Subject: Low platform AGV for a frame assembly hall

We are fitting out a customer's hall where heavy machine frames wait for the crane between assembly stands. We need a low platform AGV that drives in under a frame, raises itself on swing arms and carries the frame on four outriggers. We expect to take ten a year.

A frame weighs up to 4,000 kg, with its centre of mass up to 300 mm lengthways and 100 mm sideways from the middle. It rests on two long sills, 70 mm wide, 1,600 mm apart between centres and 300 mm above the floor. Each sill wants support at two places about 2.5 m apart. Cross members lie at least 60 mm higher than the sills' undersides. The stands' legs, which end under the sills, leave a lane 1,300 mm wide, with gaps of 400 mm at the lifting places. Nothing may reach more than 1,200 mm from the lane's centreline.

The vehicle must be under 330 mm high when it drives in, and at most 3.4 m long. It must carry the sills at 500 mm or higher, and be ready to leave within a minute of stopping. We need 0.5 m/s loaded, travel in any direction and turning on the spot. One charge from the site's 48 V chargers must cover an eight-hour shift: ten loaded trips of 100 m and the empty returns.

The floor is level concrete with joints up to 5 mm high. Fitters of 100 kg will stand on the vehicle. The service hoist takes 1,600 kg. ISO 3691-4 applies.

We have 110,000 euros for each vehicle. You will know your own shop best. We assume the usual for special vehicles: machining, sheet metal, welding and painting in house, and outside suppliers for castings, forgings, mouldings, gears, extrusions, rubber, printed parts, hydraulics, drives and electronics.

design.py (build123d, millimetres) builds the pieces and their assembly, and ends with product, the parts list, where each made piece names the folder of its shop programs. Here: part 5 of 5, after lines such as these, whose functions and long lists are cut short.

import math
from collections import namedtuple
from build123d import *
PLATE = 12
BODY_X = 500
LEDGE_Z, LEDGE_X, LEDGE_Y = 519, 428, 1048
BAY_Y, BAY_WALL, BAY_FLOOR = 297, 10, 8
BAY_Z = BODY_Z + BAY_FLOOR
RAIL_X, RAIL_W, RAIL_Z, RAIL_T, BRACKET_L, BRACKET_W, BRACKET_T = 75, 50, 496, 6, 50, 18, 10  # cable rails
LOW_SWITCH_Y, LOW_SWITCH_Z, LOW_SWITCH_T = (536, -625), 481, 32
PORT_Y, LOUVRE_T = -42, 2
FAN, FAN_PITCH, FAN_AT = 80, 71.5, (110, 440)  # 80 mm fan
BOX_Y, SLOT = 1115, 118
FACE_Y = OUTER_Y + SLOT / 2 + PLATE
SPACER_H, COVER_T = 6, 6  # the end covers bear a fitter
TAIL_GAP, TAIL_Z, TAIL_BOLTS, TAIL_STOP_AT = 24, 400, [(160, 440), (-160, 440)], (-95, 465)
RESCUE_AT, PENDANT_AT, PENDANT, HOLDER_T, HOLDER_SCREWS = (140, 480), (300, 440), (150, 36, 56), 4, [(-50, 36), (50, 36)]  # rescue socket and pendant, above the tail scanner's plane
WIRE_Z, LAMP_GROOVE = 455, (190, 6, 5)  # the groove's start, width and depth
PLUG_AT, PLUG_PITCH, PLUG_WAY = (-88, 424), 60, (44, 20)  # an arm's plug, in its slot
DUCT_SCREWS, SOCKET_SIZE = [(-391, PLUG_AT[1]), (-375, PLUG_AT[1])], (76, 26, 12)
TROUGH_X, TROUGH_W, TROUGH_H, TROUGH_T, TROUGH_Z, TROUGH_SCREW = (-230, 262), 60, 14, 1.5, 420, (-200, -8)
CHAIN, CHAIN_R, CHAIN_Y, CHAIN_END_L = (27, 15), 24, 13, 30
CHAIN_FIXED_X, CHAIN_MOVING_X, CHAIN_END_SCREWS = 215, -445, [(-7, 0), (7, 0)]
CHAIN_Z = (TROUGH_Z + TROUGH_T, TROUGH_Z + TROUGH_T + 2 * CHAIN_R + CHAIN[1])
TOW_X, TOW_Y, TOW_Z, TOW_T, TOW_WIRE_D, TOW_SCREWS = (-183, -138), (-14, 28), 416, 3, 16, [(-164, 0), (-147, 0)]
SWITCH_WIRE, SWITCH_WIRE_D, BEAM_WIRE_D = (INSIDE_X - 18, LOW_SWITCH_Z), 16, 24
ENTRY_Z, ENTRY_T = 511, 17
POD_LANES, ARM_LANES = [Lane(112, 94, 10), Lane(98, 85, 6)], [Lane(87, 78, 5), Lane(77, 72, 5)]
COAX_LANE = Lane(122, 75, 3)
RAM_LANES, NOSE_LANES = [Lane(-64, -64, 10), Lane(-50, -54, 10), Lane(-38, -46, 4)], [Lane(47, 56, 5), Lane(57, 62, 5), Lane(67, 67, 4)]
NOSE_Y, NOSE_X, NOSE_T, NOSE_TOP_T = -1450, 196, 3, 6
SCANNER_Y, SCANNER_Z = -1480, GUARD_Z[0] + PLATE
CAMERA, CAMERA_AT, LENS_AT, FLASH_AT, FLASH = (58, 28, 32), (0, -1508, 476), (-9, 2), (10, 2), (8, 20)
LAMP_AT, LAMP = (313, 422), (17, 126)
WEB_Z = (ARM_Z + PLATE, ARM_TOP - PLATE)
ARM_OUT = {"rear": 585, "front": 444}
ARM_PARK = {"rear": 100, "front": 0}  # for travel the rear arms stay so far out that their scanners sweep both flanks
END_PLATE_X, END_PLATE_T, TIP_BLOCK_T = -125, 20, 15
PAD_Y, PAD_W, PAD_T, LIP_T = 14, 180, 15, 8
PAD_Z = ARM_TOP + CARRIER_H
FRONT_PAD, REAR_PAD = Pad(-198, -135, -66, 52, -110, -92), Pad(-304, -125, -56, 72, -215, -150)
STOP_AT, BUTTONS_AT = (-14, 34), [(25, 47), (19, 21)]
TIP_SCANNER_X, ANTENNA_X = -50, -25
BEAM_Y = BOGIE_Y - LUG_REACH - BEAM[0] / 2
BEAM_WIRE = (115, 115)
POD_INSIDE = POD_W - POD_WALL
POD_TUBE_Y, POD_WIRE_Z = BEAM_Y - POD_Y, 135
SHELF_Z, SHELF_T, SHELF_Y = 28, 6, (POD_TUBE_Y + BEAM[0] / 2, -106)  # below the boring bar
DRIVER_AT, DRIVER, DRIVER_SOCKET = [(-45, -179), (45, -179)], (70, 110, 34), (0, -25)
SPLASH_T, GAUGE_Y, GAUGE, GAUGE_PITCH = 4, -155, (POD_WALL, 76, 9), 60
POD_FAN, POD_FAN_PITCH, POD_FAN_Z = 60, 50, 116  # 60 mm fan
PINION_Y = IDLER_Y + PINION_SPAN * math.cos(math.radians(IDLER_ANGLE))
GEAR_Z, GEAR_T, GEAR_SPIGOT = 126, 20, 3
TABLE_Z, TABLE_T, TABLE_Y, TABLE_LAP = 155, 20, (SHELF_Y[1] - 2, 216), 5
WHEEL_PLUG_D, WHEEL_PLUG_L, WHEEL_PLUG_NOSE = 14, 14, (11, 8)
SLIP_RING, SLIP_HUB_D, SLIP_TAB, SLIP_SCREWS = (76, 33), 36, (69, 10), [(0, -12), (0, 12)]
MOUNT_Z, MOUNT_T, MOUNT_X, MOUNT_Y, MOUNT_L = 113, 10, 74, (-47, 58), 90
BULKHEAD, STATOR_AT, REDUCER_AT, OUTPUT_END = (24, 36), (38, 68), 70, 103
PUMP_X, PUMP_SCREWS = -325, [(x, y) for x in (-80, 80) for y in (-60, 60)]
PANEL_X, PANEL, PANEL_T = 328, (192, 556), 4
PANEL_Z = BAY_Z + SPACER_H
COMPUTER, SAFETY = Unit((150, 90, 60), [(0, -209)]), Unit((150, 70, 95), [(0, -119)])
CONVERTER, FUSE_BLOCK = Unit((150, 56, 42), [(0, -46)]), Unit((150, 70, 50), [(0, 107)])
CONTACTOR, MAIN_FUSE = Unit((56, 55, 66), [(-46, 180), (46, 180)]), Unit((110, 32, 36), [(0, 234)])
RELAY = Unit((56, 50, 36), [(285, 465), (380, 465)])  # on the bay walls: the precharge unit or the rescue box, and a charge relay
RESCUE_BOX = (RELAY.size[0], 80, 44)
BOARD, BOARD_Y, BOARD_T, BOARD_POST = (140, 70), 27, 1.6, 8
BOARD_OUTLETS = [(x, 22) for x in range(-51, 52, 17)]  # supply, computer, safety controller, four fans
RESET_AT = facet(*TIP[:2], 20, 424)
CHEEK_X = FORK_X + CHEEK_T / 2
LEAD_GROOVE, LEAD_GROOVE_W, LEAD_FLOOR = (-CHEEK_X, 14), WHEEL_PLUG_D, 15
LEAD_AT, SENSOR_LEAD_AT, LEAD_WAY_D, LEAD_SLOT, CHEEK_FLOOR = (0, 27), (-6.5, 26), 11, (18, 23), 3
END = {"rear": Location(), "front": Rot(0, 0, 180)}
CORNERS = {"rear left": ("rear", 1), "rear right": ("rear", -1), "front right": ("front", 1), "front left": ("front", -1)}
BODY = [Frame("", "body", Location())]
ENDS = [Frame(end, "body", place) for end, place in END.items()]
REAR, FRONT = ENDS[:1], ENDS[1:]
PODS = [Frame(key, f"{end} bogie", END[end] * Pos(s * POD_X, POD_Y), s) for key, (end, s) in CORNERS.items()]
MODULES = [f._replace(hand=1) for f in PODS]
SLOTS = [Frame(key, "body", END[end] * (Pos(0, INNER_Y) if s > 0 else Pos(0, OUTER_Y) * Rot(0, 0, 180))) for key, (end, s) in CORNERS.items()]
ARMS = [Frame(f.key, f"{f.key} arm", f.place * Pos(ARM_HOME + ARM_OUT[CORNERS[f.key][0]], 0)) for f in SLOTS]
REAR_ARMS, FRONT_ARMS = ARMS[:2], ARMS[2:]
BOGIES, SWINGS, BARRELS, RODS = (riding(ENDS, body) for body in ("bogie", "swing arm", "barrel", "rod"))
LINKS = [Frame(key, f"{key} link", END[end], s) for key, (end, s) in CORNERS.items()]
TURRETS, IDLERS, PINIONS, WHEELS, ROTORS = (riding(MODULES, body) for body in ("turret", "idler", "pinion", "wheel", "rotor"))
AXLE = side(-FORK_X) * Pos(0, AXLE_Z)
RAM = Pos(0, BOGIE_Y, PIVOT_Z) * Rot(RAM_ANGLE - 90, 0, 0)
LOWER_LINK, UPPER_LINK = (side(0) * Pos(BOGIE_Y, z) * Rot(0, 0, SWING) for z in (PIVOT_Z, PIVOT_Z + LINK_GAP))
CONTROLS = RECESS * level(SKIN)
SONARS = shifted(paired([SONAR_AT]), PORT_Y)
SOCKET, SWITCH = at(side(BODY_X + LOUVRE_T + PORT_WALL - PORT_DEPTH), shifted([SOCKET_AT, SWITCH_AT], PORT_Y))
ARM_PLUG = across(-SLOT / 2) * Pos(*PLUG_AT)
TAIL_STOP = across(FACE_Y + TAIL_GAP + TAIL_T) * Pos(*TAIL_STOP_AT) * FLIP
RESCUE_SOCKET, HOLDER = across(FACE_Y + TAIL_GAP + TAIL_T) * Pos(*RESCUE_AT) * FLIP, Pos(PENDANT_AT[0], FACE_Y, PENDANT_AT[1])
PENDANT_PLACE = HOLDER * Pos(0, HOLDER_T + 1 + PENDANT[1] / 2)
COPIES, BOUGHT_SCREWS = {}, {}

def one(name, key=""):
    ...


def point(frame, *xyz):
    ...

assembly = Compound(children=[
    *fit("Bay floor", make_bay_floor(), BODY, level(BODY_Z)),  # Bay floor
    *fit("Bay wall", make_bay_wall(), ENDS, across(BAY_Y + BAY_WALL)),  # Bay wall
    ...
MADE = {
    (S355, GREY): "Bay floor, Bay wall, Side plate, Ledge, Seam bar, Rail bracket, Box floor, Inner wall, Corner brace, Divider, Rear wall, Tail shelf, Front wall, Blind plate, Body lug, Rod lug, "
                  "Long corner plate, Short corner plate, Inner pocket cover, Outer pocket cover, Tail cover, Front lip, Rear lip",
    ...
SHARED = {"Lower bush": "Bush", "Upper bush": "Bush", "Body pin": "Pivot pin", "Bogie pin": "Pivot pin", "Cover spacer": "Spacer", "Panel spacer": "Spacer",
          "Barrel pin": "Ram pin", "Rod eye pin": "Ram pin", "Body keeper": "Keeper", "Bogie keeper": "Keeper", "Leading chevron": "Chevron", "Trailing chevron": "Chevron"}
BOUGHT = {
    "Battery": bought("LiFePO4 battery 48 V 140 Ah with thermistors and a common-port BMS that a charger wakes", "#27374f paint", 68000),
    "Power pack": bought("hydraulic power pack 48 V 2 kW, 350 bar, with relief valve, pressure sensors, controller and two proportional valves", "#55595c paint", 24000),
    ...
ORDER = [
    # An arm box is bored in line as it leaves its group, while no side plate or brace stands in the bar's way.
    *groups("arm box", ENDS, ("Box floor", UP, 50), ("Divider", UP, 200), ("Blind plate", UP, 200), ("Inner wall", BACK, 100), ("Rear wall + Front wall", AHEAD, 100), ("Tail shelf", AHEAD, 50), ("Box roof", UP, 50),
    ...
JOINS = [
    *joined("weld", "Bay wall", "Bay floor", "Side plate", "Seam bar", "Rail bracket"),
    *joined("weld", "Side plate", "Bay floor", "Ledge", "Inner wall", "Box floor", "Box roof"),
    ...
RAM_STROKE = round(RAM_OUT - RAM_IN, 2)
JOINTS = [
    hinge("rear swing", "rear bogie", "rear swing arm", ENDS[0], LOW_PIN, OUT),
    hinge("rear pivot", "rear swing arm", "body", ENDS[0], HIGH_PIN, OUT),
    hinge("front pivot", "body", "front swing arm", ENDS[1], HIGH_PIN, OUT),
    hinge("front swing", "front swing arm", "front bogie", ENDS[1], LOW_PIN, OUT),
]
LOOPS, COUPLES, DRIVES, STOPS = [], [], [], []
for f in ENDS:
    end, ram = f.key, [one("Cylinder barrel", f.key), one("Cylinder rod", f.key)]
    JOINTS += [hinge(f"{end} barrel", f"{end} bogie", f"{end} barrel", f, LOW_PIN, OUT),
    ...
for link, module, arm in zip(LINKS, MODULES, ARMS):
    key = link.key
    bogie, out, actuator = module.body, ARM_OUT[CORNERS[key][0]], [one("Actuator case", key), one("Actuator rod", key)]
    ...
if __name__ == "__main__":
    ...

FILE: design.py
    # Supply rails, all below 60 V
    #   48 V, 160 A: battery with BMS -> main fuse -> main switch in the left port, which cuts everything -> two contactors in series, the second bridged by the precharge unit
    #       -> switched ways of the fuse block -> servo drivers, actuators, power pack
    #   48 V ahead of the contactors: main switch -> fuse block -> converter (10 A), and a charge relay for each socket (30 A); all returns meet on the block's bar
    #       the charger's own 24 V on a socket's pilot pins closes that socket's relay alone, even with a flat battery, whose BMS it then wakes; the relay's auxiliary contact bars travel
    #       the BMS turns the converter off at 15% of charge, so a vehicle that is left switched on does not run flat
    #   24 V, 12 A: converter -> distribution board -> computer, safety controller and four fans, each on a fuse and plug of its own
    #   24 V rescue, 4 A, for a dead vehicle: the pendant's battery -> its key and hold-to-run buttons, 5 m from the load -> socket on the tail -> rescue box, whose relays bypass every controller
    #       each lowering button opens one end's valve, which its regulator holds to 15 mm/s, and frees the front wheels' brakes; the rear wheels and the steering stay braked
    #       the third button frees all four wheels' brakes for towing
    #   each pod: power lead 2 x 6 mm2 (fuse 40 A), and signal lead (24 V for brakes and fan, rescue line, CAN, safe torque off) from the safety controller by way of the rescue box; both are bridged to the second driver
    #   wheel motor 10 A, 30 A peak, its brake, encoder and PT1000: hybrid lead from a plug on the pod's first driver to the slip ring, three leads in the gear to the wheel's socket, four from its plug into the hub
    #   pod fan: an output of the first driver
    #   steering motor 10 A, 20 A peak, with brake and encoder: hybrid lead from a plug on the pod's second driver
    #   load sensor of each pod: the nearer driver's analogue input. The lift stops if the load is over 4000 kg, or its centre more than 100 mm aside or 300 mm along
    #   each arm: power lead 2 x 0.75 mm2 (fuse 7.5 A), signal lead from the safety controller and, at the rear, a coaxial lead from the computer's radio -> arm plug -> arm socket
    #       -> actuator (4 A, with its own driver, brake and encoder), and energy chain -> stop button and push buttons, or antenna and tip scanner, whose input takes the reset button
    #   power pack 50 A: two leads of 16 mm2 (fuse 63 A), valves by CAN from the computer; two hoses to each cylinder, and by way of the rescue box a lead for its transducer and lowering valve
    #   the three stop buttons and four scanners: two channels each to the safety controller, which drops both contactors and closes all brakes
    #   safe encoders of arms and steering: the safety controller. With a rear arm further in than it parks, it allows only straight travel at 0.3 m/s; it bars crabbing and turning, which need the flanks watched
    #   low switches and sonars (three wires each): inputs of the safety controller; lamps and sounders: two of its outputs, by one lead of four cores; camera: computer
    #   the left fans draw in, the right ones blow out
    CABLES = []
    ORANGE = "orange rubber"

    def cable(d, *route, finish="black rubber"):
        places = [Vector(point(*q)) for q in route]
        ways = [(b - a).normalized() for a, b in zip([places[0], *places], [*places[1:], places[-1]])]
        CABLES.append({"d": d, "finish": finish, "through": [[q[0].body, list(p), [round(v, 3) for v in w]] for q, p, w in zip(route, places, ways)]})

    def on(frame, *points):
        return [(frame, *q) for q in points]

    def terminal(unit, k, dx, dy, z=470):
        """Up from the terminal strip of a unit on the control panel."""
        x, y = PANEL_X + unit.spots[k][0] + dx, unit.spots[k][1] + dy * (unit.size[1] / 2 - 3)
        return on(BODY[0], (x, y, PANEL_Z + PANEL_T + unit.size[2] - (0 if unit in (COMPUTER, CONVERTER) else 12)), (x, y, z))

    def relay(k, dx, s=1, size=RELAY.size):
        """Out of the terminal strip of a unit on the rear bay wall or, with s = -1, on the front one."""
        (x, middle), (_, height, depth) = RELAY.spots[k], size
        return on(BODY[0], (s * (x + dx), s * (BAY_Y - depth + 12), middle + height / 2 - 4), (s * (x + dx), s * (BAY_Y - depth - 25), middle + height / 2))

    def rescue(dx, end=None):
        """Out of the rescue box; a lead for the rear end goes on beside the battery."""
        return relay(0, dx, -1, RESCUE_BOX) + on(BODY[0], (-240 - dx / 2, -150, 512), (-228 - dx / 2, 0, 514), (-240 - dx / 2, 140, 510)) * (end in REAR)

    def outlet(k, z=440):
        x, y = PANEL_X + BOARD_OUTLETS[k][0], BOARD_Y + BOARD_OUTLETS[k][1]
        return on(BODY[0], (x, y, PANEL_Z + PANEL_T + BOARD_POST + BOARD_T + 8), (x, y, z))

    def trunk(source, end, lane, to, hand=1, layer=0):
        """From the bay, over the battery's end and through the cable entry, onto a rail."""
        s, z = math.copysign(1, point(end, *source[-1][1:])[0]), RAIL_Z + RAIL_T + lane.d / 2 + 0.5 + 5 * layer
        wall, rail = hand * lane.wall, hand * lane.rail
        return [*source, *on(end, (s * 262, 205, 500), (s * 205, 248, ENTRY_Z), (wall + s * 35, 250, ENTRY_Z), *((wall, y, ENTRY_Z) for y in (285, 302, 330, 355)), *((rail, y, z) for y in (440, 490, to - 50, to)))]

    def over_box(x):
        """From the rail, under the centre cover, to the far side of the arm box."""
        z = LEDGE_Z + SPACER_H / 2
        return (x, 1060, z - 3), (x, BOX_Y - 20, z), (x, BOX_Y + 10, z), (x, FACE_Y - 20, z), (x, FACE_Y - 1, z), (x, FACE_Y + 12, z - 10)

    def along(place, *points):
        return [tuple((place * Pos(*q)).position) for q in points]

    DRIVER_Z, PLUG_TOP, HUMP_Z = SHELF_Z + SHELF_T + DRIVER[2] - 12, SHELF_Z + SHELF_T + DRIVER[2] + 28, TABLE_Z + TABLE_T + 5
    MOTOR_PLUG_Y, SUPPLY_PLUG_Y = DRIVER_AT[0][1] + DRIVER_SOCKET[1], DRIVER_AT[0][1] + DRIVER[1] / 2 - 3
    GROOVE_Z, LEAD_X = GEAR_Z + LEAD_FLOOR + 2.6, -CHEEK_X
    LOW_RUN, HIGH_RUN, LOOP_X = CHAIN_Z[0] + CHAIN[1] / 2, CHAIN_Z[1] - CHAIN[1] / 2, CHAIN_FIXED_X - 45
    for k, (link, pod, turret, slot, arm) in enumerate(zip(LINKS, PODS, TURRETS, SLOTS, ARMS)):
        end, s = ENDS[k // 2], link.hand
        half, bogie = end._replace(hand=s), BOGIES[k // 2]._replace(hand=s)
        for lane, source, dz, colour in zip(POD_LANES, (terminal(FUSE_BLOCK, 0, 13 * k - 66, 1), rescue(6 * k - 24, end)), (-3.5, 5), (ORANGE, "black rubber")):
            x, z = BEAM_WIRE[0], BEAM_WIRE[1] + dz
            cable(lane.d, *trunk(source, end, lane, 900, s), *on(half, (lane.rail + 26, 990, 499 + dz)), *on(link, *along(UPPER_LINK, (410, dz, 152), (350, dz, 155), (230, dz, 155), (170, dz, 152))),
                  *on(bogie, (x, 630, z + 35), (x, 565, z), (x, 540, z), (x, 515, z), (x + 35, BEAM_Y - 8, z), (235, BEAM_Y - 12, z + 4), (295, BEAM_Y - 18, z + 14)),
                  *on(pod, *((0, y, POD_WIRE_Z + dz) for y in (-288, -266, -248, -228)), (-22, -178, 130 + dz), (-50 - 2 * dz, SUPPLY_PLUG_Y - 8, 102), *((-50 - 2 * dz, SUPPLY_PLUG_Y, z) for z in (75, DRIVER_Z))), finish=colour)
        cable(8, *on(pod, (-26, SUPPLY_PLUG_Y, DRIVER_Z), (-24, SUPPLY_PLUG_Y - 2, 74), (2, SUPPLY_PLUG_Y - 20, 86), (28, SUPPLY_PLUG_Y - 2, 74), (30, SUPPLY_PLUG_Y, DRIVER_Z)), finish=ORANGE)
        module = MODULES[k]
        rise = lambda x: [(x, MOTOR_PLUG_Y, PLUG_TOP), (x, MOTOR_PLUG_Y + 2, 140), (x, MOTOR_PLUG_Y + 16, 170), (x, MOTOR_PLUG_Y + 46, HUMP_Z + 1)]
        cable(7, *on(module, *rise(45), *((45, y, HUMP_Z) for y in (TABLE_Y[0], 0, TABLE_Y[1] - 30, TABLE_Y[1] + 10)), (15, 282, 160), (0, PINION_Y + 162, MOUNT_Z - 4)), finish=ORANGE)
        cable(8, *on(module, *rise(-45), (-28, TABLE_Y[0], HUMP_Z), (-4, -65, HUMP_Z), (0, -SLIP_RING[0] / 2, HUMP_Z - 1)), finish=ORANGE)
        cable(3, *on(pod, (POD_INSIDE, GAUGE_Y, TABLE_Z + 5), (82, GAUGE_Y + 5, TABLE_Z), (70, SUPPLY_PLUG_Y - 6, 125), (66, SUPPLY_PLUG_Y, DRIVER_Z)))
        cable(3, *on(module, (-38, SUPPLY_PLUG_Y, DRIVER_Z), (-39, SUPPLY_PLUG_Y + 2, 80), (-38, SUPPLY_PLUG_Y + 6, 98), (-POD_FAN / 2, SUPPLY_PLUG_Y + 8, 106)))
        for d, y in ((5, 0), (4, 4.6), (4, -4.6)):
            cable(d, *on(turret, *((x, y, GROOVE_Z) for x in (-14, -35, LEAD_X + math.sqrt(WHEEL_PLUG_D**2 / 4 - y**2)))), finish=ORANGE if y == 0 else "black rubber")
        for d, y, dx, tip in ((5, 0, 2.6, [(0, 32, -8), (0, 27.4, -6), (*LEAD_AT, 0), (*LEAD_AT, 8), (*LEAD_AT, STATOR_AT[0])]), (4, 2.2, -2, [(2.2, 31, -12), (2, 20, -7), (1, 17.5, 4)]), (4, -2.2, -2, [(-2.2, 26, -12.5), (-3, 12, -11), (-4, 6, -3)]),
                              (2, -4, 1.2, [(-4, 31, -8.8), (-6, 26.5, -6), *((*SENSOR_LEAD_AT, z) for z in (0, 8, STATOR_AT[0]))])):
            cable(d, *on(turret, *((LEAD_X + dx, y, GEAR_Z - WHEEL_PLUG_L - dz) for dz in (0, 5)), *along(AXLE, *tip)), finish=ORANGE if y == 0 else "black rubber")

        leads = [*zip(ARM_LANES, (terminal(FUSE_BLOCK, 0, 10 * k - 66, -1), terminal(SAFETY, 0, 14 * k + 15, 1, 480)), (-10, 0), (ORANGE, "black rubber"))]
        leads += [(COAX_LANE, terminal(COMPUTER, 0, -50 - 14 * k, -1, 480), 10, "black rubber")] * (arm in REAR_ARMS)
        for lane, source, dx, colour in leads:
            layer, x = lane is COAX_LANE, PLUG_AT[0] + dx
            if s > 0:
                way = trunk(source, end, lane, 980, -1, layer) + on(end, (-98, 1020 + dx, 509), (-114, 1052 + dx, 496), (x - 14, 1085, 474))
            else:
                way = trunk(source, end, lane, 980, 1, layer) + on(end, *over_box(lane.rail + 8 * layer))
            cable(lane.d, *way, *on(slot, *along(ARM_PLUG, (dx, 36, PLATE + 11), (dx, SOCKET_SIZE[1] / 2, PLATE + 10))), finish=colour)
        duct = lambda z: on(slot, (PLUG_AT[0] - SOCKET_SIZE[0] / 2, -52, z), (-230, -52, z), (-320, -52, z), (-338, -51, z), (-352, -36, z))
        cable(5, *duct(430), *on(slot, (-354, -21, 436)), finish=ORANGE)
        tips = [(5, PLUG_AT[1] + 0.5, -2), *[(3, PLUG_AT[1] - 4.5, 4)] * (arm in REAR_ARMS)]
        for d, z, dy in tips:
            turn, floor = CHAIN_FIXED_X + CHAIN_END_L / 2, CHAIN_Z[0] + d / 2 + 0.3
            cable(d, *duct(z), *on(slot, (-338, -22, z), (-300, -20 - dy, z + 1), *((x, -20 - dy, floor + 1) for x in (TROUGH_X[0] - 12, -150, turn)), (turn + 18 + dy, -3, LOW_RUN), (turn, CHAIN_Y + dy, LOW_RUN + 1), (turn - CHAIN_END_L, CHAIN_Y + dy, LOW_RUN + 1)))
        cable(CHAIN[1], *on(slot, (CHAIN_FIXED_X - CHAIN_END_L / 2, CHAIN_Y, LOW_RUN), *((LOOP_X - CHAIN_R * math.sin(a), CHAIN_Y, LOW_RUN + CHAIN_R * (1 - math.cos(a))) for a in map(math.radians, range(0, 181, 45)))),
              *on(arm, *((CHAIN_MOVING_X - CHAIN_END_L / 2 - dx, CHAIN_Y, HIGH_RUN) for dx in (40, 0))), finish="black plastic")
        inside = lambda dy: on(arm, *((CHAIN_MOVING_X + dx, CHAIN_Y + dy, HIGH_RUN - 1) for dx in (-CHAIN_END_L / 2, 40)), (-240, dy, WIRE_Z + 2), (TOW_X[0], dy, WIRE_Z), (END_PLATE_X, dy, WIRE_Z))
        if arm in FRONT_ARMS:
            cable(5, *inside(-2))
            for u, v in (STOP_AT, *BUTTONS_AT):
                cable(3, *inside(-2)[-1:], *on(arm, *along(CONTROLS, (u, v, -45), (u, v, -22))))
        else:
            cable(5, *inside(-2), *on(arm, (TIP_SCANNER_X - 42, -2, WIRE_Z)))
            cable(3, *inside(4), *on(arm, (-106, 2, 474), (-90, 0, 483), (-45, 0, 483), (ANTENNA_X, 0, WEB_Z[1])))
            cable(3, *on(arm, (TIP_SCANNER_X - 42, -2, 446), (-101, -10, 445), (-98, -28, 440), (-85, -43, 432), (-50, -44, 426), *along(RESET_AT, (0, 0, -11))))

    for end, ram, s in zip(ENDS, BARRELS, (1, -1)):
        ports = [on(BODY[0], (-263, s * 14, z), (-232, s * 55, z + 20)) for z in (440, 460)] + [rescue(4 + 3 * s, end)]
        for lane, port, v in zip(RAM_LANES, ports, (12, -12, 0)):
            cable(lane.d, *trunk(port, end, lane, 900), *on(end, (-42, 975, 497), (-60, 985, 455)), *on(ram, *along(RAM, (-84, v, 330), (-84, v, 220), (-84, v, 170))))
        for y in LOW_SWITCH_Y:
            (x, z), way = SWITCH_WIRE, math.copysign(1, y)
            over_battery = [(-270, way * 205, 505), (-240, way * 250, 505), (240, way * 250, 505)] * (s < 0)
            cable(4, *terminal(SAFETY, 0, 20 * s + 10 * way, -1, 490), *on(end, *over_battery, (x - 25, way * 250, 490), *((x, way * v, z) for v in (280, BAY_Y, 340)), (x, y - way * 38, z)))
        far = on(BODY[0], (250, 30, 520), (190, 20, 531), (-190, 55, 531), (-240, 60, 529)) * (s < 0)
        for k, (y, z) in enumerate(SONARS):
            cable(4, *terminal(SAFETY, 0, 10 * k + 5 * s - 30, -1, 495), *far, *on(end, (425, y, 495), (440, y, z + 4), (BODY_X + LOUVRE_T - 36, y, z)))
            y = PORT_Y + (1 - 2 * k) * (FAN_AT[0] + 10)
            cable(3, *outlet(4 + s + k, 490), *far, *on(end, (435, y, 514), (455, y, FAN_AT[1] + 40), (BODY_X - 25, y, FAN_AT[1] + 39)))
        for d, dx, colour in ((9, 0, ORANGE), (4, 7, "black rubber")):  # the socket's power lead, and its pilot pins' lead to the relay's coil
            socket = on(end, *along(SOCKET, (dx, 0, -18), (dx, 10, -41), (20 + dx, 42, -55)), (385 + dx, 130, 500))
            cable(d, *socket, *relay(1, 10 + 1.5 * dx, s)[::-1], finish=colour)

    front, (scanner, camera, signals) = FRONT[0], NOSE_LANES
    cable(scanner.d, *trunk(terminal(SAFETY, 0, -50, -1, 480), front, scanner, 980), *on(front, *over_box(scanner.rail), (25, FACE_Y + 14, 470), (2, FACE_Y + 14, 430), (0, -SCANNER_Y - 62, 410)))
    cable(camera.d, *trunk(terminal(COMPUTER, 0, 0, -1), front, camera, 980),
          *on(front, *over_box(camera.rail), (50, FACE_Y + 25, 498), (10, FACE_Y + 40, 482), (0, -NOSE_Y, CAMERA_AT[2]), (0, -CAMERA_AT[1] - CAMERA[1], CAMERA_AT[2])))
    SOUNDER_Y = -NOSE_Y - NOSE_T - 26
    cable(signals.d, *trunk(terminal(SAFETY, 0, -62, -1, 480), front, signals, 980), *on(front, *over_box(signals.rail), (85, FACE_Y + 14, 492), (100, SOUNDER_Y, 480)))
    cable(4, *on(front, (100, SOUNDER_Y, 460), (80, FACE_Y + 14, 452), (-80, FACE_Y + 14, 452), (-100, SOUNDER_Y, 460)))
    for f in (front, front._replace(hand=-1)):
        x, z = LAMP_AT
        cable(4, *on(f, (160, SOUNDER_Y, 460), (160, FACE_Y + 16, 445), (172, FACE_Y + 8, z + 3), *((u, FACE_Y - 2.5, z) for u in (LAMP_GROOVE[0] + 10, 230, x - 12)), (x, FACE_Y, z)))
    rear = REAR[0]
    cable(scanner.d, *trunk(terminal(SAFETY, 0, 30, -1, 480), rear, scanner, 980), *on(rear, *over_box(scanner.rail), (25, FACE_Y + 12, 470), (2, FACE_Y + 10, 410), (0, FACE_Y + 15, 388), (0, -SCANNER_Y - 62, 380)))
    cable(signals.d, *trunk(terminal(SAFETY, 0, 40, -1, 480), rear, signals, 980), *on(rear, *over_box(signals.rail), (40, FACE_Y + 14, 480), (-40, FACE_Y + 9, TAIL_STOP_AT[1]), *along(TAIL_STOP, (8, 0, -18))))
    cable(camera.d, *trunk(rescue(13, rear), rear, camera, 980), *on(rear, *over_box(camera.rail), (80, FACE_Y + 19, 494), (112, FACE_Y + 18, RESCUE_AT[1] + 2), *along(RESCUE_SOCKET, (-11, 0, -15))))
    cable(6, *on(rear, *along(PENDANT_PLACE, (-PENDANT[0] / 2, 0, 40), (-PENDANT[0] / 2 - 18, 10, 40)), *along(RESCUE_SOCKET, (35, 0, 36), (6, 0, 34), (0, 0, 14))))
    cable(5, *rescue(24), *on(BODY[0], (PUMP_X + 5, -150, 512), (PUMP_X - 10, -70, 508), (PUMP_X - 32, -17, 505)))
    for d, y, source, target, colour in ((7, -205, rescue(19), terminal(SAFETY, 0, -60, 1, 490), "black rubber"), (4, -215, relay(1, -10, -1), terminal(SAFETY, 0, -22, 1, 490), "black rubber"),
                                         (9, -105, relay(1, -20, -1), terminal(FUSE_BLOCK, 0, 2, -1, 485), ORANGE)):
        cable(d, *source, *on(BODY[0], (-250, y - 5, 527), (-200, y, 532), (160, y, 532), (220, y + 10, 530)), *target[::-1], finish=colour)

    def bridge(d, first, second, finish="red rubber"):
        middle = [(a + b) / 2 for a, b in zip(first[-1][1:], second[-1][1:])]
        cable(d, *first, (BODY[0], *middle[:2], middle[2] + 25), *second[::-1], finish=finish)

    def battery_plug(y):
        return on(BODY[0], (228, y, 474), (262, y, 478))

    bridge(12, battery_plug(178), terminal(MAIN_FUSE, 0, -45, 1, 440))
    for source, dz in ((terminal(MAIN_FUSE, 0, 45, 1, 440), 10), (terminal(CONTACTOR, 0, -18, 1, 440), -10)):
        bridge(12, source, on(rear, *along(SWITCH, (0, dz, -47), (12, dz, -85), (60, dz + 15, -110))))
    bridge(12, terminal(CONTACTOR, 0, 0, -1, 440), terminal(CONTACTOR, 1, -22, -1, 440))
    bridge(12, terminal(CONTACTOR, 1, -10, 1, 450), terminal(FUSE_BLOCK, 0, 40, 1, 450))
    bridge(8, terminal(CONTACTOR, 0, -6, 1, 460), terminal(FUSE_BLOCK, 0, 62, 1, 460))
    bridge(9, terminal(FUSE_BLOCK, 0, -8, -1, 475), relay(1, -20), ORANGE)
    for dx, source in ((-15, terminal(CONTACTOR, 1, -10, -1, 460)), (15, terminal(CONTACTOR, 1, 4, 1, 460))):
        bridge(4, source, relay(0, dx))
    bridge(12, battery_plug(130), terminal(FUSE_BLOCK, 0, 15, 1, 450), "black rubber")
    bridge(4, battery_plug(154), terminal(CONVERTER, 0, -50, 1, 470), "black rubber")
    for x, colour in ((-8, "red rubber"), (8, "black rubber")):
        stud = on(BODY[0], (PUMP_X + x, -150, BAY_Z + 136), (PUMP_X + x + 15, -150, 515), (-220, -140, 532), (-160, -128, 532), (160, -70 + x, 532), (220, -58 + x, 530))
        cable(9, *stud, *terminal(FUSE_BLOCK, 0, 22 + x, -1, 480)[::-1], finish=colour)
        bridge(6, terminal(FUSE_BLOCK, 0, 56 + x, -1, 450), terminal(CONVERTER, 0, 50 + x, -1, 460), colour)
    cable(5, *on(BODY[0], (PUMP_X + 32, -17, 505), (-260, -60, 520), (-200, -170, 529), (160, -180, 529), (220, -180, 527)), *terminal(COMPUTER, 0, -30, 1, 480)[::-1])
    bridge(7, terminal(CONVERTER, 0, -25, 1, 420), outlet(0, 420))
    bridge(5, outlet(1, 460), terminal(COMPUTER, 0, 30, 1, 470), "black rubber")
    bridge(5, outlet(2, 460), terminal(SAFETY, 0, 0, 1, 470), "black rubber")
    bridge(5, terminal(COMPUTER, 0, 55, -1, 460), terminal(SAFETY, 0, 60, -1, 460), "black rubber")
    for k in (0, 1):
        bridge(4, terminal(SAFETY, 0, 10 * k - 14, 1, 460), terminal(CONTACTOR, k, 20, 1, 450), "black rubber")
        bridge(4, terminal(SAFETY, 0, 8 * k - 2, -1, 490), relay(k, -10 * k), "black rubber")

    BODIES = {"rear bogie": []}
    for c in (c for same in COPIES.values() for c in same):
        BODIES.setdefault(c.frame.body, []).append(c.name)
    PADS = [(c, pad) for name, pad in (("Rear pad", REAR_PAD), ("Front pad", FRONT_PAD)) for c in COPIES[name]]
    PAYLOAD = 4000

    def pose(lift, arms, steer):
        return {**{f"{end} lift": (lift - 1) * RAM_STROKE for end in END}, **{f"{key} arm": (arms - 1) * (ARM_OUT[end] - ARM_PARK[end]) for key, (end, _) in CORNERS.items()}, **{f"{key} steer": steer for key in CORNERS}}

    product = {
        "name": "Low platform AGV with four outriggers",
        "yearly": 10,
        "pieces": {**{name: {"folder": SHARED.get(name, name).lower().replace(" ", "_"), "material": material, "finish": finish} for (material, finish), names in MADE.items() for name in names.split(", ")},
                   **BOUGHT, **BOUGHT_SCREWS},
        "bodies": BODIES,
        "joins": JOINS,
        "joints": JOINTS,
        "loops": LOOPS,
        "couples": COUPLES,
        "stops": STOPS,
        "drives": DRIVES,
        "rolls": {"along": [0, -1, 0], "wheels": [[f"{key} wheel", one("Tyre", key)] for key in CORNERS]},
        "tools": [{"on": c.name, "at": point(c.frame, (pad.inner + pad.lip) / 2, PAD_Y, PAD_Z + PAD_T), "payload_kg": PAYLOAD / 4} for c, pad in PADS],
        "carries": [{"on": [c.name for c, _ in PADS], "newtons": round(PAYLOAD * 9.81)}],
        "cables": CABLES,
        "order": ORDER,
        "show": [
            {"move": pose(1, 0, 0), "seconds": 1}, {"move": pose(0, 0, 0), "seconds": 1}, {"move": {"roll": 700}, "seconds": 1.2}, {"move": pose(0, 1, 0), "seconds": 1},
            {"move": pose(1, 1, 0), "seconds": 1.2}, {"move": pose(1, 1, 90), "seconds": 0.7}, {"move": pose(1, 1, 0), "seconds": 0.7}, {"move": {"roll": 0}, "seconds": 1.2}],
        "spec": {"grams": 1450000, "volts": 48, "watts": 3200},
    }
